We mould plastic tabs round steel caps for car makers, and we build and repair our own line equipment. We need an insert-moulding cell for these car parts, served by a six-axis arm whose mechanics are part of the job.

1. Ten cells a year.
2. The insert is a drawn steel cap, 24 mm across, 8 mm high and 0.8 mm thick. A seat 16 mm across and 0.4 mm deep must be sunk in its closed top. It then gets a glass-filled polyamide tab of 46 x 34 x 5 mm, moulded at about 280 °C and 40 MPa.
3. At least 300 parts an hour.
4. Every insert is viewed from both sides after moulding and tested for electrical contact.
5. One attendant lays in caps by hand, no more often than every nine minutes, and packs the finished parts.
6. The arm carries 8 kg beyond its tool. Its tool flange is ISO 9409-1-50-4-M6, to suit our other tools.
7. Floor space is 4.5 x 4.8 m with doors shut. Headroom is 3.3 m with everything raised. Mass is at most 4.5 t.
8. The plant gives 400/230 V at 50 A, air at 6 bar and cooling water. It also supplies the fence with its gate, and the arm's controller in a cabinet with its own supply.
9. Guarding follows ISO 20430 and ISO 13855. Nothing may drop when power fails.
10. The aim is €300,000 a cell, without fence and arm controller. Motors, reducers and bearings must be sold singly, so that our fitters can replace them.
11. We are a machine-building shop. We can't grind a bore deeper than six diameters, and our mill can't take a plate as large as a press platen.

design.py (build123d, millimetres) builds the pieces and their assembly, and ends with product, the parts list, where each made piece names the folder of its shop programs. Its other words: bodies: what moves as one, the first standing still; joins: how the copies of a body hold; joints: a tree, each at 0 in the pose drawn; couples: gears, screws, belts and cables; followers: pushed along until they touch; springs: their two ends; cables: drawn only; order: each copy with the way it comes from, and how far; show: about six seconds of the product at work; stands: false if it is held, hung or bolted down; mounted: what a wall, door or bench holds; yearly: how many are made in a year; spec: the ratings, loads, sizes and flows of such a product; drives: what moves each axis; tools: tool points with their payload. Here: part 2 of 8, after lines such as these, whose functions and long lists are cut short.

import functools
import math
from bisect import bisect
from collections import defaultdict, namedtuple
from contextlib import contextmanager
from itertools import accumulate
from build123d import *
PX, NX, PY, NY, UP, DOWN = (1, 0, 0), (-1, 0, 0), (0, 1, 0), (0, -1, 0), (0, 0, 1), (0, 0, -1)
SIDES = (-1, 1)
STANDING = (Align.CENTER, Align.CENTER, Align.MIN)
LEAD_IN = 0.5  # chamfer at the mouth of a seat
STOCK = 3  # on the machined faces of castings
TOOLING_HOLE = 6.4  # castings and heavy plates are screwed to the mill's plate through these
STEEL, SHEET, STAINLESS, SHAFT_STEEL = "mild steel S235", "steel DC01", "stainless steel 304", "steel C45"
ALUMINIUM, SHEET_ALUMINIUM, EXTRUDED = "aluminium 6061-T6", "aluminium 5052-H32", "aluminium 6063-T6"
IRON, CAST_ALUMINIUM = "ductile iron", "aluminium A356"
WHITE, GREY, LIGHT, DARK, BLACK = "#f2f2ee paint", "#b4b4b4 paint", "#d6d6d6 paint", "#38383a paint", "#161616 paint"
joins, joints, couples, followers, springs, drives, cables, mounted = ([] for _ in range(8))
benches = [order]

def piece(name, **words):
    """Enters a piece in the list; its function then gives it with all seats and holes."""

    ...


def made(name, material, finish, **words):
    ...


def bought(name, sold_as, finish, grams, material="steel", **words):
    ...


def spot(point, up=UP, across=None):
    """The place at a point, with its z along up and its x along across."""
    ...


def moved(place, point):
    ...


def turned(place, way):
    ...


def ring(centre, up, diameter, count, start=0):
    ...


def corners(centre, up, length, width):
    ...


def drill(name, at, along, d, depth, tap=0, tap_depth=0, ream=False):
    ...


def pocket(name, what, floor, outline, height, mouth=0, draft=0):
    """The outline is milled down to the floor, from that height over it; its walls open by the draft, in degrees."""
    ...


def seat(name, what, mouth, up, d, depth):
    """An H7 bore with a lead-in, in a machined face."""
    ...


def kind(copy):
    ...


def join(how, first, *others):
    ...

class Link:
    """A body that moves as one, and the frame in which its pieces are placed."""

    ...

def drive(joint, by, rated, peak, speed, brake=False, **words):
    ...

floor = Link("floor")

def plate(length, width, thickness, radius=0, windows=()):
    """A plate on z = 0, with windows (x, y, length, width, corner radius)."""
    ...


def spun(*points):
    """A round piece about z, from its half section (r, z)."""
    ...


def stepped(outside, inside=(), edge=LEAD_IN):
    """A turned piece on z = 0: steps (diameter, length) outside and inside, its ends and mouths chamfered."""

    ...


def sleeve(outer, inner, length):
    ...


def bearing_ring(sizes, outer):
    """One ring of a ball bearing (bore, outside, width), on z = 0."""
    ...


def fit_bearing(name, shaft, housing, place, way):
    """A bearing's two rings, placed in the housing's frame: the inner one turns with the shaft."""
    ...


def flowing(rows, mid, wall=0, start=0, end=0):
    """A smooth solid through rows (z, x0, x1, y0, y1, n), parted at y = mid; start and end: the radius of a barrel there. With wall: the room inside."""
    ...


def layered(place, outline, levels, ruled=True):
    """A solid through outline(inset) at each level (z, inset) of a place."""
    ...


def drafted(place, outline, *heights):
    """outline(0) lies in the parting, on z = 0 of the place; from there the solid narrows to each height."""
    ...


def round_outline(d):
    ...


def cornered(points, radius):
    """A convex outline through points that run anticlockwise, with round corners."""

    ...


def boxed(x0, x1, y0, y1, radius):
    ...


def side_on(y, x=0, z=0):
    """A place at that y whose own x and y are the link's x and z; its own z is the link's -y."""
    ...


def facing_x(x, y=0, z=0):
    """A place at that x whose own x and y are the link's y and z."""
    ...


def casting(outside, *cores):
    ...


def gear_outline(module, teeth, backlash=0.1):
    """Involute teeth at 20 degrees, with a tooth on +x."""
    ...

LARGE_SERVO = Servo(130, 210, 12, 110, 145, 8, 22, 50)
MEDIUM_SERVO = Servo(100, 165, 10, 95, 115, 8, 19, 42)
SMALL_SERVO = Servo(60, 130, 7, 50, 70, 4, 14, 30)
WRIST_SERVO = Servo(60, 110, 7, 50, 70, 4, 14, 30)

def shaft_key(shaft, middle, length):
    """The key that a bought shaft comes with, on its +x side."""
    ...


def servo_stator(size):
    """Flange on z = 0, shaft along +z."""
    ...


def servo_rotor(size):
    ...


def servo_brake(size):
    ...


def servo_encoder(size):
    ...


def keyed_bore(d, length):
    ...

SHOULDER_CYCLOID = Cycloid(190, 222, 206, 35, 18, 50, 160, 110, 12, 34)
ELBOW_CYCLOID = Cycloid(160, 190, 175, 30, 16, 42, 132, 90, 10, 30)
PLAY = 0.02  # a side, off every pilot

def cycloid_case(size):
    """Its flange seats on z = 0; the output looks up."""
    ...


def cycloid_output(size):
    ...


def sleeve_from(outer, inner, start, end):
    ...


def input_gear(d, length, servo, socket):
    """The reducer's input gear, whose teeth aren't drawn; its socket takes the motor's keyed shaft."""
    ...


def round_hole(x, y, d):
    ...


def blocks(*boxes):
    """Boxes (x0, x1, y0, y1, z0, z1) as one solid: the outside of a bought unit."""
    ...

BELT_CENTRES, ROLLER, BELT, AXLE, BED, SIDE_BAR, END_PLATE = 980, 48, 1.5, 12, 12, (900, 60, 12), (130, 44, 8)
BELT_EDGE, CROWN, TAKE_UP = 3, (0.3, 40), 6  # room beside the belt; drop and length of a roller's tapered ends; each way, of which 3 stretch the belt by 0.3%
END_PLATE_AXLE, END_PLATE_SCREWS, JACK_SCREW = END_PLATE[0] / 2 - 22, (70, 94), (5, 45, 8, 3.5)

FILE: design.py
def build_conveyor(link, name, width):
    """Along x, with the belt's top on z = 0; width is between the side bars. Gives the two side bars and the belt."""
    joint, axis, out = name.lower(), -BELT - ROLLER / 2, width / 2 + SIDE_BAR[2]
    drum, roller = Link(joint + " drum", link.frame), Link(joint + " idler", link.frame)
    ends = [s * BELT_CENTRES / 2 for s in SIDES]
    bed = link.put(name + " bed", Pos(0, 0, -BELT - BED))
    sides = []
    for s in SIDES:
        sides.append(link.put("Conveyor side", side_on(s * (out - SIDE_BAR[2] / 2) + SIDE_BAR[2] / 2, 0, -SIDE_BAR[1] / 2), (0, s, 0)))
        link.screw(5, [(x, s * out, -BELT - BED / 2) for x in (-300, 0, 300)], (0, -s, 0), [(sides[-1], SIDE_BAR[2])], bed)
    shaft, shell = link.lay(name + " drum shaft", side_on(out, ends[0], axis)), drum.lay(name + " drum", side_on(width / 2 - 1, ends[0], axis))
    link.bring([shaft, shell], NX)
    for s, side in zip(SIDES, sides):  # screwed out against the idler's axle, they tension the belt and set its run
        y = s * (out - SIDE_BAR[2] / 2)
        link.tap(side, (SIDE_BAR[0] / 2, y, axis), NX, JACK_SCREW[0], 15 + TAKE_UP)
        link.put("Jack screw", facing_x(ends[1] - AXLE / 2 - JACK_SCREW[3], y, axis), PX, 40)
    with link.aside(joint + " idler", PX):
        tube = roller.put(name + " idler", side_on(width / 2 - 1, ends[1], axis))
        rings = [fit_bearing("Roller bearing", link, roller, spot((ends[1], s * (width / 2 - 1), axis), (0, -s, 0)), (0, s, 0)) for s in SIDES]
        axle = link.put(name + " axle", side_on(out, ends[1], axis), PY, width + 60)
        join("press", axle, *(inner for inner, _ in rings))
        join("press", tube, *(outer for _, outer in rings))
    for s, side in zip(SIDES, sides):
        for end, x, spindle in zip(SIDES, ends, (shaft, axle)):
            cheek = link.put("Conveyor end plate", spot((x - end * END_PLATE_AXLE, s * out, axis), (0, s, 0), (end, 0, 0)), (0, s, 0))
            face, way = s * (out + END_PLATE[2]), (0, -s, 0)
            link.screw(6, [(x - end * back, face, axis) for back in END_PLATE_SCREWS], way, [], side, gap=END_PLATE[2], wall=SIDE_BAR[2])
            link.screw(6, [(x, face, axis)], way, [(cheek, END_PLATE[2])], spindle)
    belt = link.lay(name + " belt", side_on(0, 0, axis))
    benches[-1].append({"put": [belt], "in_place": "wound"})
    drum.joint(joint, "hinge", link, (ends[0], 0, axis), PY)
    roller.joint(joint + " idler", "hinge", link, (ends[1], 0, axis), PY)
    couples.append({"follows": joint + " idler", "drive": joint, "between": [tube, shell], "belt": belt})
    drive(joint, (shaft, shell), 2, 5, 480)
    return sides, belt


# ---------------------------------------------------------------- The pattern that mould, tool and nests share

CAVITIES, MOULD_PINS = (70, 120), (140, 270)  # four cavities
INSERT, MOULDING, NEST_POCKET = (24, 8), (46, 34, 5), 1.5  # a drawn cap of 0.8 steel, closed side up, and the tab moulded round it
DIE_BORE, HALF_SHEAR = 16, 0.4  # the seat that the punch sinks in the cap's top
LOCATING_PIN, PIN_SEAT = 55, (25, 5)  # how far a pin stands out of its bored seat


def insert_pocket(link, nest, point, up=UP):
    pocket(kind(nest), "Pocket of an insert", spot(*link.own(nest, Vector(point) - Vector(up) * NEST_POCKET, up)), Circle(INSERT[0] / 2 + 0.25), NEST_POCKET)


@made("Locating pin", SHAFT_STEEL, "bright steel")
def make_locating_pin():
    r, top = PIN_SEAT[0] / 2 - 0.005, LOCATING_PIN + PIN_SEAT[1]
    return spun((0, 0), (6, 0), (9.98, 12), (9.98, 30), (r, 30), (r, top - LEAD_IN), (r - LEAD_IN, top), (0, top))


def fit_locating_pin(link, point, host, thickness):
    """It hangs in a seat at that point of a plate's underside; a screw from above draws it home."""
    link.seat(host, "Seat of a locating pin", point, DOWN, *PIN_SEAT)
    pin = link.put("Locating pin", Pos(Vector(point) - (0, 0, LOCATING_PIN)), DOWN)
    link.screw(8, [Vector(point) + (0, 0, thickness)], DOWN, [(host, thickness - PIN_SEAT[1])], pin)


# ================================================================ Pedestal

PEDESTAL_HEIGHT, PEDESTAL_FLOOR, PEDESTAL_TOP, PEDESTAL_WALL = 410, 30, 25, 20
PEDESTAL_INSIDE, PEDESTAL_CLEAR = 380, PEDESTAL_HEIGHT - PEDESTAL_FLOOR - PEDESTAL_TOP
PEDESTAL_WEBS, PEDESTAL_RIB, ANCHORS = (-120, 165), 100, (440, 486)


@made("Pedestal floor plate", STEEL, GREY)
def make_pedestal_floor_plate():
    return plate(570, 550, PEDESTAL_FLOOR, 8)


@made("Pedestal side", STEEL, GREY)
def make_pedestal_side():
    return plate(515, PEDESTAL_CLEAR, PEDESTAL_WALL)


@made("Pedestal web", STEEL, GREY)
def make_pedestal_web():
    return plate(PEDESTAL_INSIDE, PEDESTAL_CLEAR, PEDESTAL_WALL, windows=[(-110, 0, 60, 60, 30)])  # vent


@made("Pedestal rib", STEEL, GREY)
def make_pedestal_rib():
    return plate(PEDESTAL_RIB, PEDESTAL_CLEAR, PEDESTAL_WALL)


@made("Pedestal top", STEEL, LIGHT)
def make_pedestal_top():
    return plate(530, 490, PEDESTAL_TOP, 5)


def build_pedestal():
    middle = PEDESTAL_FLOOR + PEDESTAL_CLEAR / 2
    sole = floor.put("Pedestal floor plate", Pos(35, 0, 0))
    for anchor in corners((35, 0, PEDESTAL_FLOOR), UP, *ANCHORS):
        floor.drill(sole, anchor, DOWN, 18, PEDESTAL_FLOOR + 1)
    webs = floor.put_all("Pedestal web", [spot((x - PEDESTAL_WALL / 2, 0, middle), PX) for x in PEDESTAL_WEBS])
    ribs = floor.put_all("Pedestal rib", [side_on(PEDESTAL_WALL / 2, x + s * (PEDESTAL_WALL + PEDESTAL_RIB) / 2, middle) for s, x in zip(SIDES, PEDESTAL_WEBS)])
    sides = floor.put_all("Pedestal side", [spot((22.5, s * PEDESTAL_INSIDE / 2, middle), (0, s, 0)) for s in SIDES])
    top = floor.put("Pedestal top", Pos(20, 0, PEDESTAL_HEIGHT - PEDESTAL_TOP))
    join("weld", sole, *webs, *ribs, *sides)  # MAG fillets
    join("weld", top, *sides, *ribs)
    mounted.append(sole)
    return top


pedestal_top = build_pedestal()

# ================================================================ Arm: axes

SHOULDER_OUT, SHOULDER_HEIGHT, LOWER_ARM, ELBOW_OFFSET, FOREARM, FLANGE_OUT = 150, 445, 700, 115, 795, 100
J1, J2, J3 = 73, -16, 47

base = Link("floor", Pos(0, 0, PEDESTAL_HEIGHT))
turret = Link("turret", base.frame * Rot(0, 0, 180 + J1))
lower_arm = Link("lower arm", turret.frame * Pos(SHOULDER_OUT, 0, SHOULDER_HEIGHT) * Rot(0, J2, 0))
elbow = Link("elbow", lower_arm.frame * Pos(0, 0, LOWER_ARM) * Rot(0, J3, 0) * Pos(0, 0, ELBOW_OFFSET))


def wrist_angles(frame, facing, near=70):
    """The last three axes, with which the tool stands upright and faces that way; frame is the elbow's.
    Of the two solutions it takes the one whose fourth axis is near that angle: 70 holds all the way from the nest down to the mould."""
    way = turned(frame.inverse(), facing)
    least = math.radians(near - 90)
    fourth = (math.atan2(way.Y, -way.Z) - least) % math.pi + least
    fifth = math.atan2(way.Y * math.sin(fourth) - way.Z * math.cos(fourth), way.X)
    up = turned((frame * Rot(math.degrees(fourth), 0, 0) * Rot(0, math.degrees(fifth), 0)).inverse(), UP)
    return [math.degrees(angle) for angle in (fourth, fifth, math.atan2(-up.Y, up.Z))]


J4, J5, J6 = wrist_angles(elbow.frame, NX)
forearm = Link("forearm", elbow.frame * Rot(J4, 0, 0))
wrist = Link("wrist", forearm.frame * Pos(FOREARM, 0, 0) * Rot(0, J5, 0))
hand = Link("hand", spot(moved(wrist.frame, (FLANGE_OUT, 0, 0)), UP, NX))

rotors = {n: Link(f"rotor {n}", link.frame) for n, link in enumerate((turret, turret, elbow, elbow, forearm, forearm), 1)}

# ================================================================ Arm: motors

# An axis has its rated torque up to the motor's rated speed, and its top speed in short moves with less.
MAIN_MOTOR = "AC servo motor 2 kW 400 V, 8.3 N m, 4500 rpm at most, 130 flange, 24 V brake, 17-bit absolute encoder"
MOTOR_3 = "AC servo motor 1 kW 400 V, 3.8 N m, 4500 rpm at most, 100 flange, 24 V brake, 17-bit absolute encoder"
MOTOR_4 = "AC servo motor 400 W, 1.27 N m, 6000 rpm at most, 60 flange, 24 V brake, 17-bit absolute encoder"
MOTOR_6 = "AC servo motor 200 W, 0.64 N m, 6000 rpm at most, 60 flange, 24 V brake, 17-bit absolute encoder"


@bought("Main motor stator", MAIN_MOTOR, "#8c8c90 paint", 5600)
def make_main_motor_stator():
    return servo_stator(LARGE_SERVO)


@bought("Main motor rotor", MAIN_MOTOR, "bright steel", 2300)
def make_main_motor_rotor():
    return servo_rotor(LARGE_SERVO)


@bought("Main motor brake", MAIN_MOTOR, "#8c8c90 paint", 1400)
def make_main_motor_brake():
    return servo_brake(LARGE_SERVO)


@bought("Main motor encoder", MAIN_MOTOR, "#8c8c90 paint", 400)
def make_main_motor_encoder():
    return servo_encoder(LARGE_SERVO)


@bought("Axis 3 motor stator", MOTOR_3, "#8c8c90 paint", 2700)
def make_axis_3_motor_stator():
    return servo_stator(MEDIUM_SERVO)


@bought("Axis 3 motor rotor", MOTOR_3, "bright steel", 1100)
def make_axis_3_motor_rotor():
    return servo_rotor(MEDIUM_SERVO)


@bought("Axis 3 motor brake", MOTOR_3, "#8c8c90 paint", 800)
def make_axis_3_motor_brake():
    return servo_brake(MEDIUM_SERVO)


@bought("Axis 3 motor encoder", MOTOR_3, "#8c8c90 paint", 250)
def make_axis_3_motor_encoder():
    return servo_encoder(MEDIUM_SERVO)


@bought("Wrist motor stator", MOTOR_4, "#8c8c90 paint", 900)
def make_wrist_motor_stator():
    return servo_stator(SMALL_SERVO)


@bought("Wrist motor rotor", MOTOR_4, "bright steel", 350)
def make_wrist_motor_rotor():
    return servo_rotor(SMALL_SERVO)


@bought("Wrist motor brake", MOTOR_4, "#8c8c90 paint", 350)
def make_wrist_motor_brake():
    return servo_brake(SMALL_SERVO)


@bought("Wrist motor encoder", MOTOR_4, "#8c8c90 paint", 100)
def make_wrist_motor_encoder():
    return servo_encoder(SMALL_SERVO)


@bought("Axis 6 motor stator", MOTOR_6, "#8c8c90 paint", 600)
def make_axis_6_motor_stator():
    return servo_stator(WRIST_SERVO)


@bought("Axis 6 motor rotor", MOTOR_6, "bright steel", 220)
def make_axis_6_motor_rotor():
    return servo_rotor(WRIST_SERVO)


@bought("Axis 6 motor brake", MOTOR_6, "#8c8c90 paint", 330)
def make_axis_6_motor_brake():
    return servo_brake(WRIST_SERVO)


@bought("Axis 6 motor encoder", MOTOR_6, "#8c8c90 paint", 100)
def make_axis_6_motor_encoder():
    return servo_encoder(WRIST_SERVO)

# ================================================================ Arm: base and first axis

BASE_RADIUS, BASE_COLLAR, BASE_DECK, BASE_UNDER = 200, 82, 55, 35
LUGS, LUG_HEIGHT, LUG_BOLTS = (180, 60, -60), 28, (220, 41)
BOX_END, BOX_WIDTH, BOX_HEIGHT, BOX_WALL = 315, 250, 125, 11
CONNECTOR_PLATE, CONNECTOR_WINDOW, CONNECTOR_HEIGHT = (222, 104, 3), (186, 76), 62
CARRIER, CARRIER_BOLTS, CARRIER_BORE = 170, 120, 56
CASE_1, CASE_1_FLANGE, CASE_1_BOLTS, CASE_1_UNDER, TURRET_SEAT, CASE_1_TOP = 205, 250, 228, 72, 98, 124
MOTOR_1_OUT, MOTOR_1_FACE, INPUT_1 = 100, 175, 33
SKIRT, SKIRT_TOP, SEAL_RING, SEAL_RING_HEIGHT, SEAL_RING_BOLTS = 250, 163, 294, 30, 279
CENTRE_TUBE, CENTRE_SEAL, GEAR_ROOM_ROOF, LIP_GRIP = (50, 44, 117), (50, 62, 7), 148, 0.3
REDUCER_1 = "cycloidal reducer, hollow, size 100, 121 to 1, 980 N m, with its angular contact bearings and seals"


@functools.cache
def base_outside():
    ground = Pos(0, 0, -STOCK)
    with BuildPart() as part:
        with BuildSketch(Plane.XZ) as half:
            Polygon((0, -STOCK), (BASE_RADIUS + 1, -STOCK), (BASE_RADIUS - 1, 73), (152, 79), (149, BASE_COLLAR + STOCK), (131, BASE_COLLAR + STOCK), (129, BASE_DECK + 6), (0, BASE_DECK + 6), align=None)
            fillet(half.vertices().filter_by(lambda v: v.X > 1 and v.Z > 0 or v.X > 1 and v.Y > 0), 4)
        revolve(axis=Axis.Z)
        for angle in LUGS:
            add(drafted(ground * Rot(0, 0, angle), boxed(160, 245, -60, 60, 14), LUG_HEIGHT + 2 * STOCK))
            add(Solid.make_loft([Rot(0, 0, angle) * Pos(0, 0, 20) * boxed(156, 236, -24, 24, 6)(0), Rot(0, 0, angle) * Pos(0, 0, 140) * boxed(162, 186, -20, 20, 6)(0)]))
        add(box_outside())
        add(drafted(ground, boxed(135, 200, -BOX_WIDTH / 2, BOX_WIDTH / 2, 4), 74))
    return part.part


def box_outside():
    """The connector box, with the print of the core that forms its face."""
    return layered(Pos(0, 0, -STOCK), boxed(160, BOX_END + 50, -BOX_WIDTH / 2 - 2, BOX_WIDTH / 2 + 2, 12), [(0, 0), (BOX_HEIGHT - 2, 3.2), (BOX_HEIGHT + STOCK, 7)])


@functools.cache
def base_core():
    ground, inner = Pos(0, 0, -STOCK), BOX_WIDTH / 2 - BOX_WALL
    with BuildPart() as part:
        add(spun((0, -30), (184, -30), (186, -STOCK), (184, 54), (180, 60), (146, 64), (0, 64)))
        add(layered(ground, boxed(110, 220, -inner, inner, 8), [(-24, 3), (0, 1), (58, 3)]))
        add(spun((0, BASE_UNDER - STOCK), (140, BASE_UNDER - STOCK), (144, BASE_UNDER + 1), (146, 70), (0, 70)), mode=Mode.SUBTRACT)
        add(layered(ground, boxed(160, BOX_END + 3, -BOX_WIDTH / 2, BOX_WIDTH / 2, 22), [(-25, BOX_WALL + 2), (0, BOX_WALL), (BOX_HEIGHT - BOX_WALL - 3, BOX_WALL + 3), (BOX_HEIGHT - BOX_WALL + 2, BOX_WALL + 8)]))
        add(box_outside().split(Plane.YZ.offset(BOX_END)))
        add(facing_x(BOX_END - 20, 0, CONNECTOR_HEIGHT) * plate(*CONNECTOR_WINDOW, 25, 10))
    return part.part


@made("Base", IRON, WHITE)
def make_base():
    return casting(base_outside(), base_core())


@bought("Axis 1 reducer carrier", REDUCER_1, "bright steel", 9500)
def make_axis_1_reducer_carrier():
    r, gear = CARRIER / 2 - PLAY, MOTOR_1_OUT - INPUT_1 / 2 - 0.5
    return spun((CARRIER_BORE / 2, BASE_DECK), (r - 0.5, BASE_DECK), (r, BASE_DECK + 0.5), (r, CASE_1_TOP - 8), (60, CASE_1_TOP - 8), (60, CASE_1_TOP + 1), (gear, CASE_1_TOP + 1), (gear, CASE_1_TOP + 17), (CARRIER_BORE / 2, CASE_1_TOP + 17))


@bought("Axis 1 reducer case", REDUCER_1, "grey steel", 9700)
def make_axis_1_reducer_case():
    r, inner, low = CASE_1 / 2 - PLAY, CARRIER / 2 + 0.1, BASE_DECK + 8
    return spun((inner, low), (r, low), (r, CASE_1_UNDER), (CASE_1_FLANGE / 2, CASE_1_UNDER), (CASE_1_FLANGE / 2, TURRET_SEAT), (r, TURRET_SEAT), (r, CASE_1_TOP - 3), (r - 2, CASE_1_TOP - 1), (61, CASE_1_TOP - 1), (61, CASE_1_TOP - 7.9), (inner, CASE_1_TOP - 7.9))


@bought("Axis 1 input gear", REDUCER_1, "bright steel", 150)
def make_axis_1_input_gear():
    return input_gear(INPUT_1, 38, LARGE_SERVO, 38)


@made("Seal ring", ALUMINIUM, WHITE)
def make_seal_ring():
    return stepped([(SEAL_RING, SEAL_RING_HEIGHT)], [(SKIRT + 4, SEAL_RING_HEIGHT - 10), (SKIRT + 12, 10)], 1)


@bought("Axis 1 lip seal", "shaft seal 250 x 262 x 8, NBR", "black rubber", 45, "rubber NBR")
def make_axis_1_lip_seal():
    return spun((SKIRT / 2 + 6, 0), (SKIRT / 2 + 6, 8), (SKIRT / 2 + 4, 8), (SKIRT / 2 + 4, 2), (SKIRT / 2 - LIP_GRIP, 5), (SKIRT / 2 - LIP_GRIP, 3), (SKIRT / 2 + 3, 0))


@made("Centre tube", SHAFT_STEEL, "bright steel")
def make_centre_tube():
    """It parts the harness from the grease of the gear room."""
    outside, bore, length = CENTRE_TUBE
    return stepped([(CARRIER_BORE + 0.05, 20), (outside, length - 20)], [(bore, length)], 1)


@bought("Centre seal", "shaft seal 50 x 62 x 7, NBR", "black rubber", 12, "rubber NBR")
def make_centre_seal():
    inner, outer, width = CENTRE_SEAL[0] / 2 - LIP_GRIP, CENTRE_SEAL[1] / 2, CENTRE_SEAL[2]
    return spun((outer, width), (outer, 0), (outer - 2, 0), (outer - 2, width - 2), (inner, 2), (inner, 4), (outer - 3, width))


# ---------------------------------------------------------------- Turret

COLUMN = [(140, 28, 116, -74, 74, 2.5), (175, 28, 145, -70, 72, 3), (250, 26, 212, -48, 62, 3.5), (330, 22, 264, -30, 58, 4.5), (435, 15, 285, -23, 54, 5), (580, 15, 285, -23, 54, 5)]
COLUMN_ROOM = [(178, 44, 130, -54, 56, 3), (250, 42, 195, -34, 48, 3.5), (312, 40, 236, -19, 45, 4)]
TURRET_HEAD, COLUMN_WINDOW = 135, (112, 245, 84)
REDUCER_2_SEAT, MOTOR_2_FACE = -25, 55
REDUCER_2 = "cycloidal reducer, compact size 125, 145.6 to 1, 1225 N m, with its angular contact bearings and seals"


@functools.cache
def turret_outside():
    parting = side_on(0)
    with BuildPart() as part:
        add(spun((0, 80), (SKIRT / 2 + STOCK, 80), (SKIRT / 2 + STOCK, CASE_1_TOP), (SKIRT / 2, SKIRT_TOP - 14), (SKIRT / 2 - 10, SKIRT_TOP - 4), (0, SKIRT_TOP + 6)))
        add(drafted(parting, boxed(-200, 200, TURRET_SEAT - 6, 300, 5), -140, 140), mode=Mode.INTERSECT)
        add(drafted(parting, boxed(-MOTOR_1_OUT - 72, -MOTOR_1_OUT + 72, 145, MOTOR_1_FACE + 5, 6), -70, 70))
        add(flowing(COLUMN, 0, end=TURRET_HEAD))
        add(drafted(side_on(0, SHOULDER_OUT, SHOULDER_HEIGHT), round_outline(SHOULDER_CYCLOID.flange + 10), STOCK - REDUCER_2_SEAT))
        add(drafted(side_on(0, SHOULDER_OUT, SHOULDER_HEIGHT), boxed(-72, 72, -72, 72, 12), -MOTOR_2_FACE - STOCK))
    return part.part


@functools.cache
def turret_cores():
    r, small = CASE_1 / 2 - STOCK, SHOULDER_CYCLOID.body / 2 - STOCK
    gear_room = spun((0, 45), (r - 10, 55), (r, 65), (r, GEAR_ROOM_ROOF - 5), (r - 5, GEAR_ROOM_ROOF), (0, GEAR_ROOM_ROOF))
    with BuildPart() as column:
        add(flowing(COLUMN_ROOM, 0))
        add(drafted(side_on(0, *COLUMN_WINDOW[:2]), round_outline(COLUMN_WINDOW[2]), -110, 100))
    with BuildPart() as head:
        add(drafted(side_on(0, SHOULDER_OUT, SHOULDER_HEIGHT), round_outline(2 * small), -34, 70))
        add(drafted(side_on(0, SHOULDER_OUT, SHOULDER_HEIGHT), round_outline(80), -100))
    return gear_room, column.part, head.part


@made("Turret", IRON, WHITE)
def make_turret():
    return casting(turret_outside(), *turret_cores())


@bought("Axis 2 reducer case", REDUCER_2, "grey steel", 5700)
def make_axis_2_reducer_case():
    return cycloid_case(SHOULDER_CYCLOID)


@bought("Axis 2 reducer output", REDUCER_2, "bright steel", 7800)
def make_axis_2_reducer_output():
    return cycloid_output(SHOULDER_CYCLOID)


@bought("Axis 2 input gear", REDUCER_2, "bright steel", 400)
def make_axis_2_input_gear():
    return input_gear(SHOULDER_CYCLOID.gear, 80, LARGE_SERVO, 42)


# ---------------------------------------------------------------- Lower arm

ARM_ROWS = [(-125, -125, 125, -180, -78, 4), (15, -125, 125, -181, -78, 4), (200, -102, 102, -198, -86, 3.8), (430, -86, 86, -218, -124, 3.6), (600, -88, 88, -226, -140, 3.8), (688, -102, 102, -228, -141, 4), (802, -102, 102, -228, -141, 4)]
ARM_PARTING, ARM_WALL = -162, 12
Hub = namedtuple("Hub", "z d face floor outer opening cap")
ARM_HUBS = (Hub(0, 228, -72, -97, -185, 146, 180), Hub(LOWER_ARM, 190, -135, -156, -231, 120, 152))
HATCH, HATCH_FACE, HATCH_AT = (84, 190), -212, 265
ARM_PORTS, PORT = (185, 545), 38  # the harness's way in and out
BADGE, BADGE_PAD = (48, 46), (104, 215)  # the pad: how far out, how high
CLAMP_BOSSES, CLAMP_HEIGHTS = ((-48, 585), (-55, 395)), (92, 68)


@functools.cache
def lower_arm_outside():
    with BuildPart() as part:
        add(flowing(ARM_ROWS, ARM_PARTING, start=125, end=102))
        for hub in ARM_HUBS:
            add(drafted(side_on(ARM_PARTING, 0, hub.z), round_outline(hub.d), ARM_PARTING - hub.face - STOCK))
            add(drafted(side_on(ARM_PARTING, 0, hub.z), round_outline(hub.cap + 8), ARM_PARTING - hub.outer + STOCK))
        add(drafted(side_on(ARM_PARTING, 0, HATCH_AT), boxed(-HATCH[0] / 2 - 4, HATCH[0] / 2 + 4, -HATCH[1] / 2 - 4, HATCH[1] / 2 + 4, 40), ARM_PARTING - HATCH_FACE + STOCK))
        add(drafted(side_on(ARM_PARTING, 0, BADGE_PAD[1]), boxed(70, BADGE_PAD[0], -BADGE[1] / 2 - 6, BADGE[1] / 2 + 6, 4), -BADGE[0] - 4))
        for (x, z), high in zip(CLAMP_BOSSES, CLAMP_HEIGHTS):
            add(drafted(side_on(ARM_PARTING, x, z), round_outline(30), high))
    return part.part


@functools.cache
def lower_arm_core():
    with BuildPart() as part:
        add(flowing(ARM_ROWS, ARM_PARTING, ARM_WALL, start=125, end=102))
        for hub in ARM_HUBS:
            add(side_on(hub.floor - STOCK, 0, hub.z) * Solid.make_cylinder(hub.d / 2 + 20, 60, Plane.XY.offset(-60)), mode=Mode.SUBTRACT)
            add(drafted(side_on(ARM_PARTING - 2, 0, hub.z), round_outline(hub.opening), ARM_PARTING - hub.outer + 40))
        add(drafted(side_on(ARM_PARTING - 2, 0, HATCH_AT), boxed(16 - HATCH[0] / 2, HATCH[0] / 2 - 16, 18 - HATCH[1] / 2, HATCH[1] / 2 - 18, 22), 85))
    return part.part


@made("Lower arm", CAST_ALUMINIUM, WHITE)
def make_lower_arm():
    return casting(lower_arm_outside(), lower_arm_core())


@made("Shoulder cap", SHEET_ALUMINIUM, WHITE)
def make_shoulder_cap():
    return sleeve(ARM_HUBS[0].cap, 0, 3)


@made("Elbow cap", SHEET_ALUMINIUM, WHITE)
def make_elbow_cap():
    return sleeve(ARM_HUBS[1].cap, 0, 3)


@made("Arm hatch", SHEET_ALUMINIUM, WHITE)
def make_arm_hatch():
    return plate(*HATCH, 3, 36)


@made("Rating plate", SHEET_ALUMINIUM, "aluminium")
def make_rating_plate():
    return plate(*BADGE, 1.5, 4)


# ---------------------------------------------------------------- Elbow housing

ELBOW_TOP, ELBOW_BOTTOM, ELBOW_RIGHT, ELBOW_PARTING, ELBOW_LEFT = 100, -94, 166, -70, -92
ELBOW_FRONT, GEAR_HOUSING_FACE, FRAME_BACK = 134, 176, 112
ELBOW_OUTLINE = [(FRAME_BACK + 22, ELBOW_BOTTOM), (FRAME_BACK + 22, 76), (-100, 76), (-122, 20), (-122, -150), (-62, -226), (62, -226)]
COVER_OUTLINE = [(FRAME_BACK - 2, -120), (FRAME_BACK - 2, ELBOW_TOP), (-104, ELBOW_TOP), (-142, 52), (-118, -150), (-58, -218), (58, -218)]
COVER_CREASE, COVER_SLOPE, COVER_WALL = ((-103, -45), (41, 152)), 20, 3
COVER_LUGS, COVER_LUG, THREADED_INSERT = ((-78, 42), (70, 50), (-92, -22)), 20, (7, 10)
REDUCER_3_SEAT, MOTOR_3_FACE = -96, -44
FRAME_WINDOW = (37, 208, 142)  # middle in y, width, height
HOUSING_SCREWS = ((-56, 86), (52, 86), (98, 86), (146, 80), (152, 0), (146, -78), (70, -82), (-56, -80))
SCALLOP = (22, 16)  # width and depth of the bay round each head
REDUCER_3 = "cycloidal reducer, size 40, 121 to 1, 412 N m, with its angular contact bearings and seals"


@functools.cache
def elbow_outside():
    parting, axis = side_on(ELBOW_PARTING), side_on(ELBOW_PARTING, 0, -ELBOW_OFFSET)
    wide, left = ELBOW_RIGHT - ELBOW_PARTING, ELBOW_PARTING - ELBOW_LEFT
    with BuildPart() as part:
        add(layered(parting, cornered(ELBOW_OUTLINE, 30), [(0, 0), (8, 0.3), (left, 12)]))
        add(layered(parting, boxed(FRAME_BACK, ELBOW_FRONT + 5.9, ELBOW_BOTTOM - 2, ELBOW_TOP + 2, 8), [(-wide, wide * 0.018), (0, 0), (left, 1)]))
        add(drafted(axis, round_outline(ELBOW_CYCLOID.flange + 10), ELBOW_PARTING - REDUCER_3_SEAT + STOCK))
        add(layered(axis, round_outline(ELBOW_CYCLOID.body + 26), [(ELBOW_PARTING - MOTOR_3_FACE - STOCK, 16), (-12, 1), (0, 0)]))
        for x, z in COVER_LUGS:
            add(drafted(side_on(ELBOW_PARTING, x, z), round_outline(COVER_LUG), -2 * STOCK))
    return part.part


@functools.cache
def elbow_core():
    axis = side_on(ELBOW_PARTING, 0, -ELBOW_OFFSET)
    with BuildPart() as part:
        add(drafted(axis, round_outline(ELBOW_CYCLOID.body - 2 * STOCK), -10, 65))
        add(drafted(axis, round_outline(70), -65))
    return part.part


@made("Elbow housing", CAST_ALUMINIUM, WHITE)
def make_elbow_housing():
    return casting(elbow_outside(), elbow_core())


def cover_facet(inset):
    """The slanted face at the cover's rear corner; its x runs along the crease."""
    start, end = (Vector(x, y, ELBOW_TOP) for x, y in COVER_CREASE)
    return spot(start, UP, end - start) * Rot(-COVER_SLOPE, 0, 0) * Pos(0, 0, -inset)


def cover_shell(inset):
    wide = ELBOW_RIGHT - ELBOW_PARTING
    with BuildPart() as part:
        add(layered(side_on(ELBOW_PARTING), cornered(COVER_OUTLINE, 14), [(inset - wide, inset + 14), (14 + 0.4 * inset - wide, inset), (inset - 1.5, inset)]))
        split(bisect_by=Plane(cover_facet(inset)), keep=Keep.BOTTOM)
        split(bisect_by=Plane((0, ELBOW_PARTING + 24, ELBOW_TOP - 1.4 * inset), z_dir=(0, -1, 1)), keep=Keep.BOTTOM)
    return part.part


@made("Elbow cover", "PA12", WHITE)
def make_elbow_cover():
    with BuildPart() as cover:
        add(cover_shell(0))
        with BuildPart(mode=Mode.PRIVATE) as ribs:
            with Locations(cover_facet(0) * Pos(104, 0, 0), cover_facet(0) * Pos(196, 0, 0)):
                Box(18, 400, 12, align=(Align.CENTER, Align.MIN, Align.CENTER))
            add(layered(side_on(ELBOW_PARTING), cornered(COVER_OUTLINE, 14), [(16 + ELBOW_PARTING - ELBOW_RIGHT, 0.5), (-30, 0.5)]), mode=Mode.INTERSECT)
        add(ribs.part)
        add(cover_shell(COVER_WALL), mode=Mode.SUBTRACT)
        with Locations((FRAME_BACK - 2, ELBOW_PARTING + 109, 2)):  # open toward the gear case
            Box(18, 230, 176, mode=Mode.SUBTRACT)
        for (x, z), (long, high) in zip(COVER_LUGS, ((92, 16), (16, 84), (76, 16))):  # lugs for the screws, with a web to the wall
            with Locations((x + (18 - long) / 2 * (long > high), ELBOW_PARTING + STOCK, z + (high - 18) / 2 * (high > long))):
                lug = Box(long, 18, high, align=(Align.CENTER, Align.MIN, Align.CENTER), mode=Mode.PRIVATE)
            add(lug & cover_shell(1))
            with Locations(spot((x, ELBOW_PARTING + STOCK, z), PY)):
                Cylinder(THREADED_INSERT[0] / 2, THREADED_INSERT[1] + 3, align=STANDING, mode=Mode.SUBTRACT)
    return cover.part


@bought("Threaded insert", "knurled brass insert M5 x 10 for plastics, pressed in hot", "brass", 2, "brass")
def make_threaded_insert():
    return sleeve(THREADED_INSERT[0], 0, THREADED_INSERT[1])


@bought("Axis 3 reducer case", REDUCER_3, "grey steel", 3700)
def make_axis_3_reducer_case():
    return cycloid_case(ELBOW_CYCLOID)


@bought("Axis 3 reducer output", REDUCER_3, "bright steel", 5300)
def make_axis_3_reducer_output():
    return cycloid_output(ELBOW_CYCLOID)


@bought("Axis 3 input gear", REDUCER_3, "bright steel", 280)
def make_axis_3_input_gear():
    return input_gear(ELBOW_CYCLOID.gear, 66, MEDIUM_SERVO, 36)


# ---------------------------------------------------------------- Fourth axis

WAVE_4_FLANGE, WAVE_4_THICK, WAVE_4_BOLTS, WAVE_4_BODY, WAVE_4_DEPTH, WAVE_4_FACE = 147, 11, 132, 115, 32.5, 25
WAVE_4_OUTPUT, WAVE_4_OUTPUT_BOLTS, WAVE_4_SHAFT, WAVE_4_BORE, WAVE_4_INPUT, WAVE_4_INPUT_BOLTS, WAVE_4_END = 97, 72, 44, 36, 54, 45, 39.5
GEAR_MODULE, WHEEL_TEETH, PINION_TEETH, WHEEL_WIDTH, PINION_WIDTH = 1.5, 72, 48, 14, 16
GEAR_CENTRES = GEAR_MODULE * (WHEEL_TEETH + PINION_TEETH) / 2
WHEEL_PILOT = 2  # the wheel's recess on the wave generator
WHEEL_FACE, GEAR_CASE_DEPTH, GEAR_CASE_FLOOR = GEAR_HOUSING_FACE - WAVE_4_END, 30, 9
GEAR_CASE_SCREWS = ((-44, 48), (50, 56), (126, 38), (126, -38), (50, -56), (-44, -48))
CONE, CONE_NOSE, CONE_LENGTH, CONE_BOLTS, NOSE_BEARING = 172, 138, 105, 161, (100, 125, 13)
HUB_START, HUB_END, HUB_FLOOR, TUBE_PILOT, TUBE_BOLTS = GEAR_HOUSING_FACE + WAVE_4_FACE, 297, 12, 86, 104
TUBE, TUBE_BORE, TUBE_FLANGE, TUBE_LIP, TUBE_END = 92, 76, 116, 12, 564
REDUCER_4 = "strain wave reducer, hollow unit 32, 50 to 1, 76 N m, bore 36"


@made("Gear housing", ALUMINIUM, WHITE)
def make_gear_housing():
    return blocks((ELBOW_LEFT - 4, ELBOW_RIGHT + 2, ELBOW_BOTTOM - 4, ELBOW_TOP + 2, 0, GEAR_HOUSING_FACE - ELBOW_FRONT))


@made("Gear case", ALUMINIUM, "aluminium")
def make_gear_case():
    return plate(198, 136, GEAR_CASE_DEPTH)


@bought("Axis 4 reducer housing", REDUCER_4, "grey steel", 3060)
def make_axis_4_reducer_housing():
    r, shaft, output = WAVE_4_BODY / 2 - PLAY, WAVE_4_SHAFT / 2 + 0.1, WAVE_4_OUTPUT / 2 + 0.1
    return spun((shaft, -WAVE_4_DEPTH), (r - 0.8, -WAVE_4_DEPTH), (r, 0.8 - WAVE_4_DEPTH), (r, 0), (WAVE_4_FLANGE / 2, 0), (WAVE_4_FLANGE / 2, WAVE_4_THICK), (r, WAVE_4_THICK), (r, WAVE_4_FACE - 1), (output, WAVE_4_FACE - 1), (output, 2), (shaft, 2))


@bought("Axis 4 reducer output", REDUCER_4, "bright steel", 900)
def make_axis_4_reducer_output():
    return sleeve_from(WAVE_4_OUTPUT, WAVE_4_SHAFT + 0.9, 2.2, WAVE_4_FACE)


@bought("Axis 4 wave generator", REDUCER_4, "bright steel", 400)
def make_axis_4_wave_generator():
    bore, shaft, end = WAVE_4_BORE / 2, WAVE_4_SHAFT / 2, WAVE_4_INPUT / 2
    return spun((bore, -WAVE_4_END), (end, -WAVE_4_END), (end, -WAVE_4_DEPTH - 0.2), (shaft, -WAVE_4_DEPTH - 0.2), (shaft, WAVE_4_FACE - 1), (bore, WAVE_4_FACE - 1))

@made("Spur wheel", SHAFT_STEEL, "bright steel")
def make_spur_wheel():
    with BuildPart() as wheel:
        extrude(Face(gear_outline(GEAR_MODULE, WHEEL_TEETH)), WHEEL_WIDTH + WHEEL_PILOT, dir=UP)
        with Locations((0, 0, WHEEL_WIDTH + WHEEL_PILOT)):
            CounterBoreHole(WAVE_4_BORE / 2, WAVE_4_INPUT / 2 + 0.01, WHEEL_PILOT)
    return wheel.part


@made("Spur pinion", SHAFT_STEEL, "bright steel")
def make_spur_pinion():
    with BuildPart() as pinion:
        extrude(Face(gear_outline(GEAR_MODULE, PINION_TEETH)), PINION_WIDTH, dir=UP)
        add(keyed_bore(SMALL_SERVO.shaft - 0.02, PINION_WIDTH), mode=Mode.SUBTRACT)
    return pinion.part


@made("Cable sleeve", "acetal (POM)", "black plastic")
def make_cable_sleeve():
    return stepped([(54, 4), (WAVE_4_BORE - 2, 112)], [(WAVE_4_BORE - 7, 116)])


@made("Cone", ALUMINIUM, WHITE)
def make_cone():
    seat_at, room = CONE_LENGTH - NOSE_BEARING[2], WAVE_4_FLANGE / 2 + PLAY
    outside = [(CONE / 2 - 1, 0), (CONE / 2, 1), (CONE / 2, 22), (CONE_NOSE / 2, seat_at), (CONE_NOSE / 2, CONE_LENGTH - 2), (CONE_NOSE / 2 - 2, CONE_LENGTH)]
    inside = [(NOSE_BEARING[1] / 2 + LEAD_IN, CONE_LENGTH), (NOSE_BEARING[1] / 2 - PLAY, CONE_LENGTH - LEAD_IN), (NOSE_BEARING[1] / 2 - PLAY, seat_at), (59, seat_at), (59, seat_at - 8), (room, 24), (room, LEAD_IN), (room + LEAD_IN, 0)]
    return spun(*outside, *inside)


NOSE_BEARING_NAME = "thin section bearing 100 x 125 x 13, radial, 18.3 kN"


@bought("Nose bearing inner ring", NOSE_BEARING_NAME, "bright steel", 130)
def make_nose_bearing_inner_ring():
    return bearing_ring(NOSE_BEARING, False)


@bought("Nose bearing outer ring", NOSE_BEARING_NAME, "bright steel", 190)
def make_nose_bearing_outer_ring():
    return bearing_ring(NOSE_BEARING, True)


@made("Forearm hub", ALUMINIUM, WHITE)
def make_forearm_hub():
    journal = GEAR_HOUSING_FACE + CONE_LENGTH - HUB_START
    return stepped([(NOSE_BEARING[0] - 1, journal - 16), (NOSE_BEARING[0] + PLAY, 16), (NOSE_BEARING[0] + 6, 2), (TUBE_FLANGE + 8, HUB_END - HUB_START - journal - 2)], [(WAVE_4_BORE + 2, HUB_FLOOR), (TUBE_PILOT, HUB_END - HUB_START - HUB_FLOOR)])


@made("Forearm tube", ALUMINIUM, WHITE)
def make_forearm_tube():
    long, pilot = TUBE_END - HUB_END, TUBE_PILOT - 2 * PLAY
    return stepped([(pilot, 4), (TUBE_FLANGE, TUBE_LIP), (TUBE, long - 2 * TUBE_LIP), (TUBE_FLANGE, TUBE_LIP), (pilot, 4)], [(TUBE_BORE, long + 8)])


# ---------------------------------------------------------------- Wrist

WRIST_START, WRIST_HALF, WRIST_SIDE, EAR, FORK, HOSE_PORT = 569, 58, 52, 61, 40, 602
BELT_PITCH, BELT_WIDTH, MOTOR_PULLEY, WRIST_PULLEY, BELT_TEETH = 3, 9, 32, 40, (117, 159)  # the sixth axis's belt, then the fifth's
PULLEY_START, PULLEY_HUB, PULLEY_FLANGE, PULLEY_FACE, WRIST_SHAFT = 60, 6, 1, 10, 8
MOTOR_PLATE, MOTOR_PLATE_SCREWS = (60, 107, 5), (40, 96)
WRIST_COVER_DEPTH, WRIST_COVER_WALL, WRIST_COVER_SCREWS = 34, 2.5, ((575, 46), (575, -46), (724, 49), (724, -49))
TILT_HALF, TILT_BARREL, TILT_NOSE, TILT_FACE, TILT_ROOM, TILT_FLOOR = 38, 46, 76, 60, 48, 26
WAVE_5_FLANGE, WAVE_5_THICK, WAVE_5_BOLTS, WAVE_5_BODY, WAVE_5_OUTPUT, WAVE_5_OUTPUT_BOLTS = 110, 7, 100, 86, 60, 38
WAVE_6_CASE, WAVE_6_THICK, WAVE_6_BOLTS, WAVE_6_PILOT, WAVE_6_OUTPUT, WAVE_6_FACE, WAVE_6_OUTPUT_BOLTS = 74, 20, 66, 50, 54, 86, 42
TRUNNION_BEARING, CROSS_BEARING, TRUNNION_BOLTS = (40, 52, 7), (8, 16, 5), 64
BEVEL_MODULE, BEVEL_TEETH, BEVEL_BACK, BEVEL_SHOULDER = 1.5, 20, 30, 31
WRIST_KEY, BEVEL_KEY_AT, PULLEY_KEY_AT, SHAFT_END = (12, 2), 22.5, PULLEY_START + 9, 14  # the keys' middles and the shafts' inner ends, from the wrist's centre
REDUCER_5 = "strain wave reducer, high-torque flat unit 25, 80 to 1, 82 N m, with its crossed roller bearing"
REDUCER_6 = "strain wave reducer, flat unit 20, 50 to 1, 25 N m, with its crossed roller bearing"


def pitch_radius(teeth):
    return teeth * BELT_PITCH / (2 * math.pi)


def belt_centres(teeth):
    run = (teeth - (MOTOR_PULLEY + WRIST_PULLEY) / 2) * BELT_PITCH / 2
    return run - (pitch_radius(WRIST_PULLEY) - pitch_radius(MOTOR_PULLEY)) ** 2 / (2 * run)


WRIST_MOTORS = [FOREARM - belt_centres(teeth) for teeth in BELT_TEETH]


def wrist_outline(inset):
    """The side of the wrist: square toward the tube, round about the fifth axis."""
    x, half, r, corner = WRIST_START + inset, WRIST_HALF - inset, EAR - inset, 12 - 0.5 * inset
    bend = corner * (1 - math.sqrt(0.5))
    edges = [Edge.make_three_point_arc((FOREARM, -r), (FOREARM + r, 0), (FOREARM, r)), Edge.make_line((FOREARM, r), (x + corner, half))]
    edges += [Edge.make_three_point_arc((x + corner, half), (x + bend, half - bend), (x, half - corner)), Edge.make_line((x, half - corner), (x, corner - half))]
    edges += [Edge.make_three_point_arc((x, corner - half), (x + bend, bend - half), (x + corner, -half)), Edge.make_line((x + corner, -half), (FOREARM, -r))]
    return Wire(edges)


@functools.cache
def wrist_outside():
    with BuildPart() as part:
        add(layered(side_on(0), wrist_outline, [(-WRIST_SIDE - STOCK, 0), (0, -1.5), (WRIST_SIDE + STOCK, 0)]))
        with BuildPart(mode=Mode.PRIVATE) as neck:
            add(facing_x(TUBE_END - 10) * Solid.make_cylinder(TUBE_FLANGE / 2, 24))
            add(drafted(side_on(0), boxed(TUBE_END - 5, FOREARM, -80, 80, 5), -WRIST_SIDE - 2, WRIST_SIDE + 2), mode=Mode.INTERSECT)
        add(neck.part)
    return part.part


@functools.cache
def wrist_cores():
    rear, front = WRIST_MOTORS[1] - 33, WRIST_MOTORS[0] + 33
    motor_room = layered(side_on(0), cornered([(rear, -41), (front - 13, -41), (front, -31), (front + 22, 0), (front, 31), (front - 13, 41), (rear, 41)], 4), [(-90, 1), (0, -1), (90, 1)])
    throat = [(-52, -2), (-86, -43), (-92, -58), (-92, -90), (95, -90), (95, 90), (-92, 90), (-92, 58), (-86, 43), (-52, 2)]
    fork = Solid.make_loft([side_on(y, FOREARM) * Wire.make_polygon([(x - (x > 0) * cut + (abs(z) > 80 and x < 0) * cut, z - math.copysign(cut, z) * (abs(z) > 80)) for x, z in throat]) for y, cut in ((-FORK, 1.5), (0, 0), (FORK, 1.5))], True)
    return motor_room, fork


@made("Wrist housing", CAST_ALUMINIUM, WHITE)
def make_wrist_housing():
    return casting(wrist_outside(), *wrist_cores())


@made("Wrist cover", "PA12", WHITE)
def make_wrist_cover():
    deep, wall = WRIST_COVER_DEPTH, WRIST_COVER_WALL
    with BuildPart() as cover:
        add(layered(Location(), wrist_outline, [(0, 0), (13, 0.3), (deep - 8, 3.5), (deep - 3, 7.5), (deep, 13)]))
        add(Pos(FOREARM, 0, deep - 6) * spun((0, 0), (46, 0), (43, 9), (31, 9), (29, 7), (27, 9), (0, 9)))
        for x in WRIST_MOTORS:  # raised panels over the two pulleys
            add(Pos(x, 0, deep - 1) * plate(54, 68, 2.5, 8))
        add(layered(Location(), wrist_outline, [(0, wall), (13, wall + 0.3), (deep - 9, wall + 3.5), (deep - wall, 14)]), mode=Mode.SUBTRACT)
        with Locations(*WRIST_COVER_SCREWS):
            Cylinder(5, 12, align=STANDING)
        with Locations(*[(x, y, 6) for x, y in WRIST_COVER_SCREWS]):
            Cylinder(5, deep - 12, align=STANDING)
            Cylinder(3.3, deep, align=STANDING, mode=Mode.SUBTRACT)
    return cover.part


@made("Motor plate", STEEL, "zinc steel")
def make_motor_plate():
    slots = [(x, y, 9, 4.5, 2.2) for x, y, _ in corners((0, 0, 0), UP, *MOTOR_PLATE_SCREWS)]
    pilot = WRIST_SERVO.pilot + 0.2
    return plate(*MOTOR_PLATE, 4, [(0, 0, pilot, pilot, pilot / 2), *slots])


def pulley(teeth, bore):
    """HTD 3M: the hub on z = 0, the teeth above it."""
    r, start = pitch_radius(teeth) - 0.38, PULLEY_HUB + PULLEY_FLANGE
    with BuildPart() as part:
        add(stepped([(bore + 10, PULLEY_HUB), (2 * r + 4, PULLEY_FLANGE), (2 * r, PULLEY_FACE), (2 * r + 4, PULLEY_FLANGE)], [(bore, start + PULLEY_FACE + PULLEY_FLANGE)], 0.2))
        add(keyed_bore(bore, start + PULLEY_FACE + PULLEY_FLANGE), mode=Mode.SUBTRACT)
        with BuildSketch(Plane.XY.offset(start)):
            with PolarLocations(r - 0.3, teeth):
                Circle(0.98)
        extrude(amount=PULLEY_FACE, mode=Mode.SUBTRACT)
    return part.part


def toothed_belt(teeth):
    """Round the motor's pulley at the origin and the wrist's on +x."""
    r1, r2, centres = pitch_radius(MOTOR_PULLEY), pitch_radius(WRIST_PULLEY), belt_centres(teeth)
    lean = math.degrees(math.asin((r2 - r1) / centres))

    def loop(out):
        points = [Vector(x, 0) + Vector(polar(r + out, s * (90 + lean))) for x, r, s in ((0, r1, 1), (centres, r2, 1), (centres, r2, -1), (0, r1, -1))]
        return Wire([Edge.make_line(*points[:2]), Edge.make_three_point_arc(points[1], (centres + r2 + out, 0), points[2]), Edge.make_line(*points[2:]), Edge.make_three_point_arc(points[3], (-r1 - out, 0), points[0])])

    with BuildPart() as belt:
        extrude(Face(loop(0.8), [loop(-0.38)]), BELT_WIDTH, dir=UP)  # teeth
    return belt.part


@bought("Motor pulley", "flanged pulley for round-tooth 3 mm belts, 32 teeth, bore 14 with keyway, one set screw", "aluminium", 20, "aluminium 6061")
def make_motor_pulley():
    return pulley(MOTOR_PULLEY, SMALL_SERVO.shaft)


@bought("Wrist pulley", "flanged pulley for round-tooth 3 mm belts, 40 teeth, bore 8 with keyway, one set screw", "aluminium", 38, "aluminium 6061")
def make_wrist_pulley():
    return pulley(WRIST_PULLEY, WRIST_SHAFT)


@bought("Axis 5 belt", "timing belt round-tooth 3 mm, 9 wide, endless, 477 long, 159 teeth", "black rubber", 10, "rubber", flexible=True)
def make_axis_5_belt():
    return toothed_belt(BELT_TEETH[1])


@bought("Axis 6 belt", "timing belt round-tooth 3 mm, 9 wide, endless, 351 long, 117 teeth", "black rubber", 7, "rubber", flexible=True)
def make_axis_6_belt():
    return toothed_belt(BELT_TEETH[0])


@piece("Set screw", bought="ISO4026 M4x4")
def make_set_screw():
    with BuildPart() as screw:
        add(spun((0, -4), (1.3, -4), (2, -3.3), (2, 0), (0, 0)))
        with BuildSketch():
            RegularPolygon(1, 6, major_radius=False)
        extrude(amount=-2, mode=Mode.SUBTRACT)
    return screw.part


@bought("Axis 5 reducer housing", REDUCER_5, "grey steel", 760)
def make_axis_5_reducer_housing():
    r, inner, shaft = WAVE_5_BODY / 2 - PLAY, WAVE_5_OUTPUT / 2 + 0.1, WRIST_SHAFT / 2 + 0.05
    return spun((inner, FORK + 0.5), (r - 0.5, FORK + 0.5), (r, FORK + 1), (r, WRIST_SIDE), (WAVE_5_FLANGE / 2, WRIST_SIDE), (WAVE_5_FLANGE / 2, WRIST_SIDE + WAVE_5_THICK), (shaft, WRIST_SIDE + WAVE_5_THICK), (shaft, WRIST_SIDE + 2), (inner, WRIST_SIDE + 2))


@bought("Axis 5 reducer output", REDUCER_5, "bright steel", 360)
def make_axis_5_reducer_output():
    r = WAVE_5_OUTPUT / 2 - PLAY
    return spun((0, TILT_HALF - 2), (r - 0.5, TILT_HALF - 2), (r, TILT_HALF - 1.5), (r, WRIST_SIDE + 1.9), (12.5, WRIST_SIDE + 1.9), (12.5, FORK + 2), (0, FORK + 2))


@bought("Axis 5 wave generator", REDUCER_5, "bright steel", 60)
def make_axis_5_wave_generator():
    return spun((0, FORK + 2.2), (12, FORK + 2.2), (12, WRIST_SIDE + 1.8), (WRIST_SHAFT / 2, WRIST_SIDE + 1.8), (WRIST_SHAFT / 2, PULLEY_START + 18), (0, PULLEY_START + 18)) + shaft_key(WRIST_SHAFT, PULLEY_KEY_AT, WRIST_KEY[0])


@made("Tilt housing", ALUMINIUM, WHITE)
def make_tilt_housing():
    with BuildPart() as block:
        with Locations(((TILT_FACE - TILT_BARREL) / 2, 0, 0)):
            Box(TILT_FACE + TILT_BARREL, 2 * TILT_HALF, 2 * TILT_BARREL)
    return block.part


@made("Trunnion", SHAFT_STEEL, "bright steel")
def make_trunnion():
    bore, outside, width = CROSS_BEARING
    return stepped([(76, 6), (52 - 2 * PLAY, WRIST_SIDE - FORK), (TRUNNION_BEARING[0] + 4, FORK - TILT_HALF), (TRUNNION_BEARING[0], TRUNNION_BEARING[2])], [(outside - 0.01, width), (outside - 2, 17), (outside - 0.01, width)], 0.3)


TRUNNION_BEARING_NAME = "thin section bearing 40 x 52 x 7, radial, 3.4 kN"


@bought("Trunnion bearing inner ring", TRUNNION_BEARING_NAME, "bright steel", 12)
def make_trunnion_bearing_inner_ring():
    return bearing_ring(TRUNNION_BEARING, False)


@bought("Trunnion bearing outer ring", TRUNNION_BEARING_NAME, "bright steel", 20)
def make_trunnion_bearing_outer_ring():
    return bearing_ring(TRUNNION_BEARING, True)


@bought("Cross bearing inner ring", "BEARING 688", "bright steel", 1)
def make_cross_bearing_inner_ring():
    return bearing_ring(CROSS_BEARING, False)


@bought("Cross bearing outer ring", "BEARING 688", "bright steel", 3)
def make_cross_bearing_outer_ring():
    return bearing_ring(CROSS_BEARING, True)


@made("Cross shaft", SHAFT_STEEL, "bright steel")
def make_cross_shaft():
    return stepped([(WRIST_SHAFT, 22), (WRIST_SHAFT + 2, 17), (WRIST_SHAFT, 25)], edge=0.3)


@bought("Parallel key", "parallel key 2 x 2 x 12, round ends", "bright steel", 0.4)
def make_parallel_key():
    with BuildPart() as key:
        with BuildSketch():
            SlotOverall(*WRIST_KEY)
        extrude(amount=WRIST_KEY[1])
    return key.part


@bought("Mitre gear", "mitre gear, module 1.5, 20 teeth, bore 8 with keyway, hardened", "bright steel", 35)
def make_mitre_gear():
    """The cones' apex is the origin."""
    r = BEVEL_MODULE * BEVEL_TEETH / 2
    rise = BEVEL_MODULE * math.sqrt(0.5)
    flank = [(-1.9, 5), (0, 3.9), (1, 1.6)]  # height over the pitch cone in modules; half of the tooth in degrees
    tooth = [Vector(r + rise * h, s * r * math.radians(a), r - rise * h) for s, points in ((-1, flank), (1, flank[::-1])) for h, a in points]
    with BuildPart() as gear:
        root, toe = Vector(r - 1.25 * rise, r + 1.25 * rise), 0.68
        add(spun((WRIST_SHAFT / 2, toe * root.Y), (toe * root.X, toe * root.Y), (root.X, root.Y), (root.X - 2, root.Y + 2), (8, root.Y + 2), (8, BEVEL_BACK), (5, BEVEL_BACK), (5, BEVEL_SHOULDER), (WRIST_SHAFT / 2, BEVEL_SHOULDER)))
        one = Solid.make_loft([Wire.make_polygon([p * share for p in tooth]) for share in (toe + 0.03, 0.98)], True)
        add([one.rotate(Axis.Z, 360 * k / BEVEL_TEETH) for k in range(BEVEL_TEETH)])
        add(keyed_bore(WRIST_SHAFT, BEVEL_SHOULDER), mode=Mode.SUBTRACT)
    return gear.part


@bought("Axis 6 reducer housing", REDUCER_6, "grey steel", 400)
def make_axis_6_reducer_housing():
    pilot, inner, shaft = WAVE_6_PILOT / 2 - PLAY, WAVE_6_OUTPUT / 2 + 0.1, WRIST_SHAFT / 2 + 0.05
    return spun((shaft, TILT_FACE - 24), (10, TILT_FACE - 24), (12, TILT_FACE - 8), (pilot - 0.5, TILT_FACE - 8), (pilot, TILT_FACE - 7.5), (pilot, TILT_FACE), (WAVE_6_CASE / 2, TILT_FACE), (WAVE_6_CASE / 2, TILT_FACE + WAVE_6_THICK), (inner, TILT_FACE + WAVE_6_THICK), (inner, TILT_FACE + 4), (shaft, TILT_FACE + 4))


@bought("Axis 6 reducer output", REDUCER_6, "bright steel", 250)
def make_axis_6_reducer_output():
    r = WAVE_6_OUTPUT / 2 - PLAY
    return spun((14.5, TILT_FACE + 4.1), (r, TILT_FACE + 4.1), (r, WAVE_6_FACE - 0.5), (r - 0.5, WAVE_6_FACE), (0, WAVE_6_FACE), (0, TILT_FACE + 14), (14.5, TILT_FACE + 14))


@bought("Axis 6 wave generator", REDUCER_6, "bright steel", 60)
def make_axis_6_wave_generator():
    r = WRIST_SHAFT / 2
    collar = [(r, BEVEL_SHOULDER), (r + 2, BEVEL_SHOULDER), (r + 2, BEVEL_BACK + 5), (r, BEVEL_BACK + 5)]
    return spun((0, SHAFT_END), (r, SHAFT_END), *collar, (r, TILT_FACE + 4.2), (14, TILT_FACE + 4.2), (14, TILT_FACE + 13.8), (0, TILT_FACE + 13.8)) + shaft_key(WRIST_SHAFT, BEVEL_KEY_AT, WRIST_KEY[0])


TOOL_FLANGE, TOOL_CIRCLE, TOOL_PILOT, TOOL_PIN = 63, 50, 31.5, 6  # ISO 9409-1-50-4-M6


@made("Tool flange", SHAFT_STEEL, "bright steel")
def make_tool_flange():
    thick = FLANGE_OUT - WAVE_6_FACE
    return stepped([(TOOL_FLANGE, thick + 2)], [(WAVE_6_OUTPUT, 2), (20, thick - 6), (TOOL_PILOT, 6)])


# ---------------------------------------------------------------- Connector plate and encoder board

BOARD, BOARD_HOLES, BOARD_AT, STANDOFF = (80, 60, 1.6), (70, 50), 46, 12
SOCKETS, BOARD_HEADER, ENCODER_PLUGS = (-72, -16), (-34, 8), [(18 * column - 22, 23 - 46 * row) for row in (0, 1) for column in (0, 1, 2)]
SOCKET_SIZES = {"Base socket": (40, 36, 35), "Signal socket": (23, 20, 24)}  # thread, hole, screws: neither takes the other's plug (IEC 60204-1, 13.4.5)
AIR_INLET = (sum(SOCKETS) / 2, -29)  # room for coupling nuts 54 across


@made("Connector plate", SHEET, WHITE)
def make_connector_plate():
    return plate(*CONNECTOR_PLATE, 6, [round_hole(y, 0, hole) for y, (_, hole, _) in zip(SOCKETS, SOCKET_SIZES.values())])


def panel_socket(thread, hole, screws):
    back, r = hole / 2 - 0.2, thread / 2
    with BuildPart() as socket:
        add(plate(screws + 9, screws + 9, 3, 4))
        add(spun((0, -16), (back, -16), (back, 3), (r, 3), (r, 26), (r - 3, 26), (r - 3, 10), (0, 10)))
        with Locations((0, r - 3.5, 18)):
            Box(3, 3, 16)  # key
    return socket.part


@bought("Base socket", "keyed circular panel socket M40, 32 contacts, 630 V 16 A", "zinc steel", 140, "zinc")
def make_base_socket():
    return panel_socket(*SOCKET_SIZES["Base socket"])


@bought("Signal socket", "keyed circular panel socket M23, 19 contacts, 63 V 7 A", "zinc steel", 55, "zinc")
def make_signal_socket():
    return panel_socket(*SOCKET_SIZES["Signal socket"])


@bought("Board standoff", "hexagon standoff M3 x 12, brass", "brass", 2, "brass")
def make_board_standoff():
    with BuildPart() as standoff:
        with BuildSketch():
            RegularPolygon(2.75, 6, major_radius=False)
        extrude(amount=STANDOFF)
    return standoff.part


@made("Encoder board", "FR4", "green")
def make_encoder_board():
    return plate(*BOARD, 2, [(x, y, 3.2, 3.2, 1.6) for x, y, _ in corners((0, 0, 0), UP, *BOARD_HOLES)])


# ================================================================ Arm: machining and assembly


def machine_base():
    pocket("Base", "Sole", spot((35, 0, 0), DOWN), Rectangle(600, 520), 2 * STOCK)
    pocket("Base", "Collar", Pos(0, 0, BASE_COLLAR), Circle(SEAL_RING / 2 + 6), STOCK + 1)
    pocket("Base", "Deck", Pos(0, 0, BASE_DECK + 3), Circle(SKIRT / 2), STOCK + 1)
    seat("Base", "Seat of the reducer", (0, 0, BASE_DECK + 3), UP, CARRIER, 3)
    pocket("Base", "Harness bore", Pos(0, 0, BASE_UNDER - 5), Circle(CENTRE_TUBE[1] / 2 + 2), BASE_DECK - BASE_UNDER + 5)
    for point in ring((0, 0, 82), UP, 330, 6, 30):
        drill("Base", point, DOWN, TOOLING_HOLE, 24)
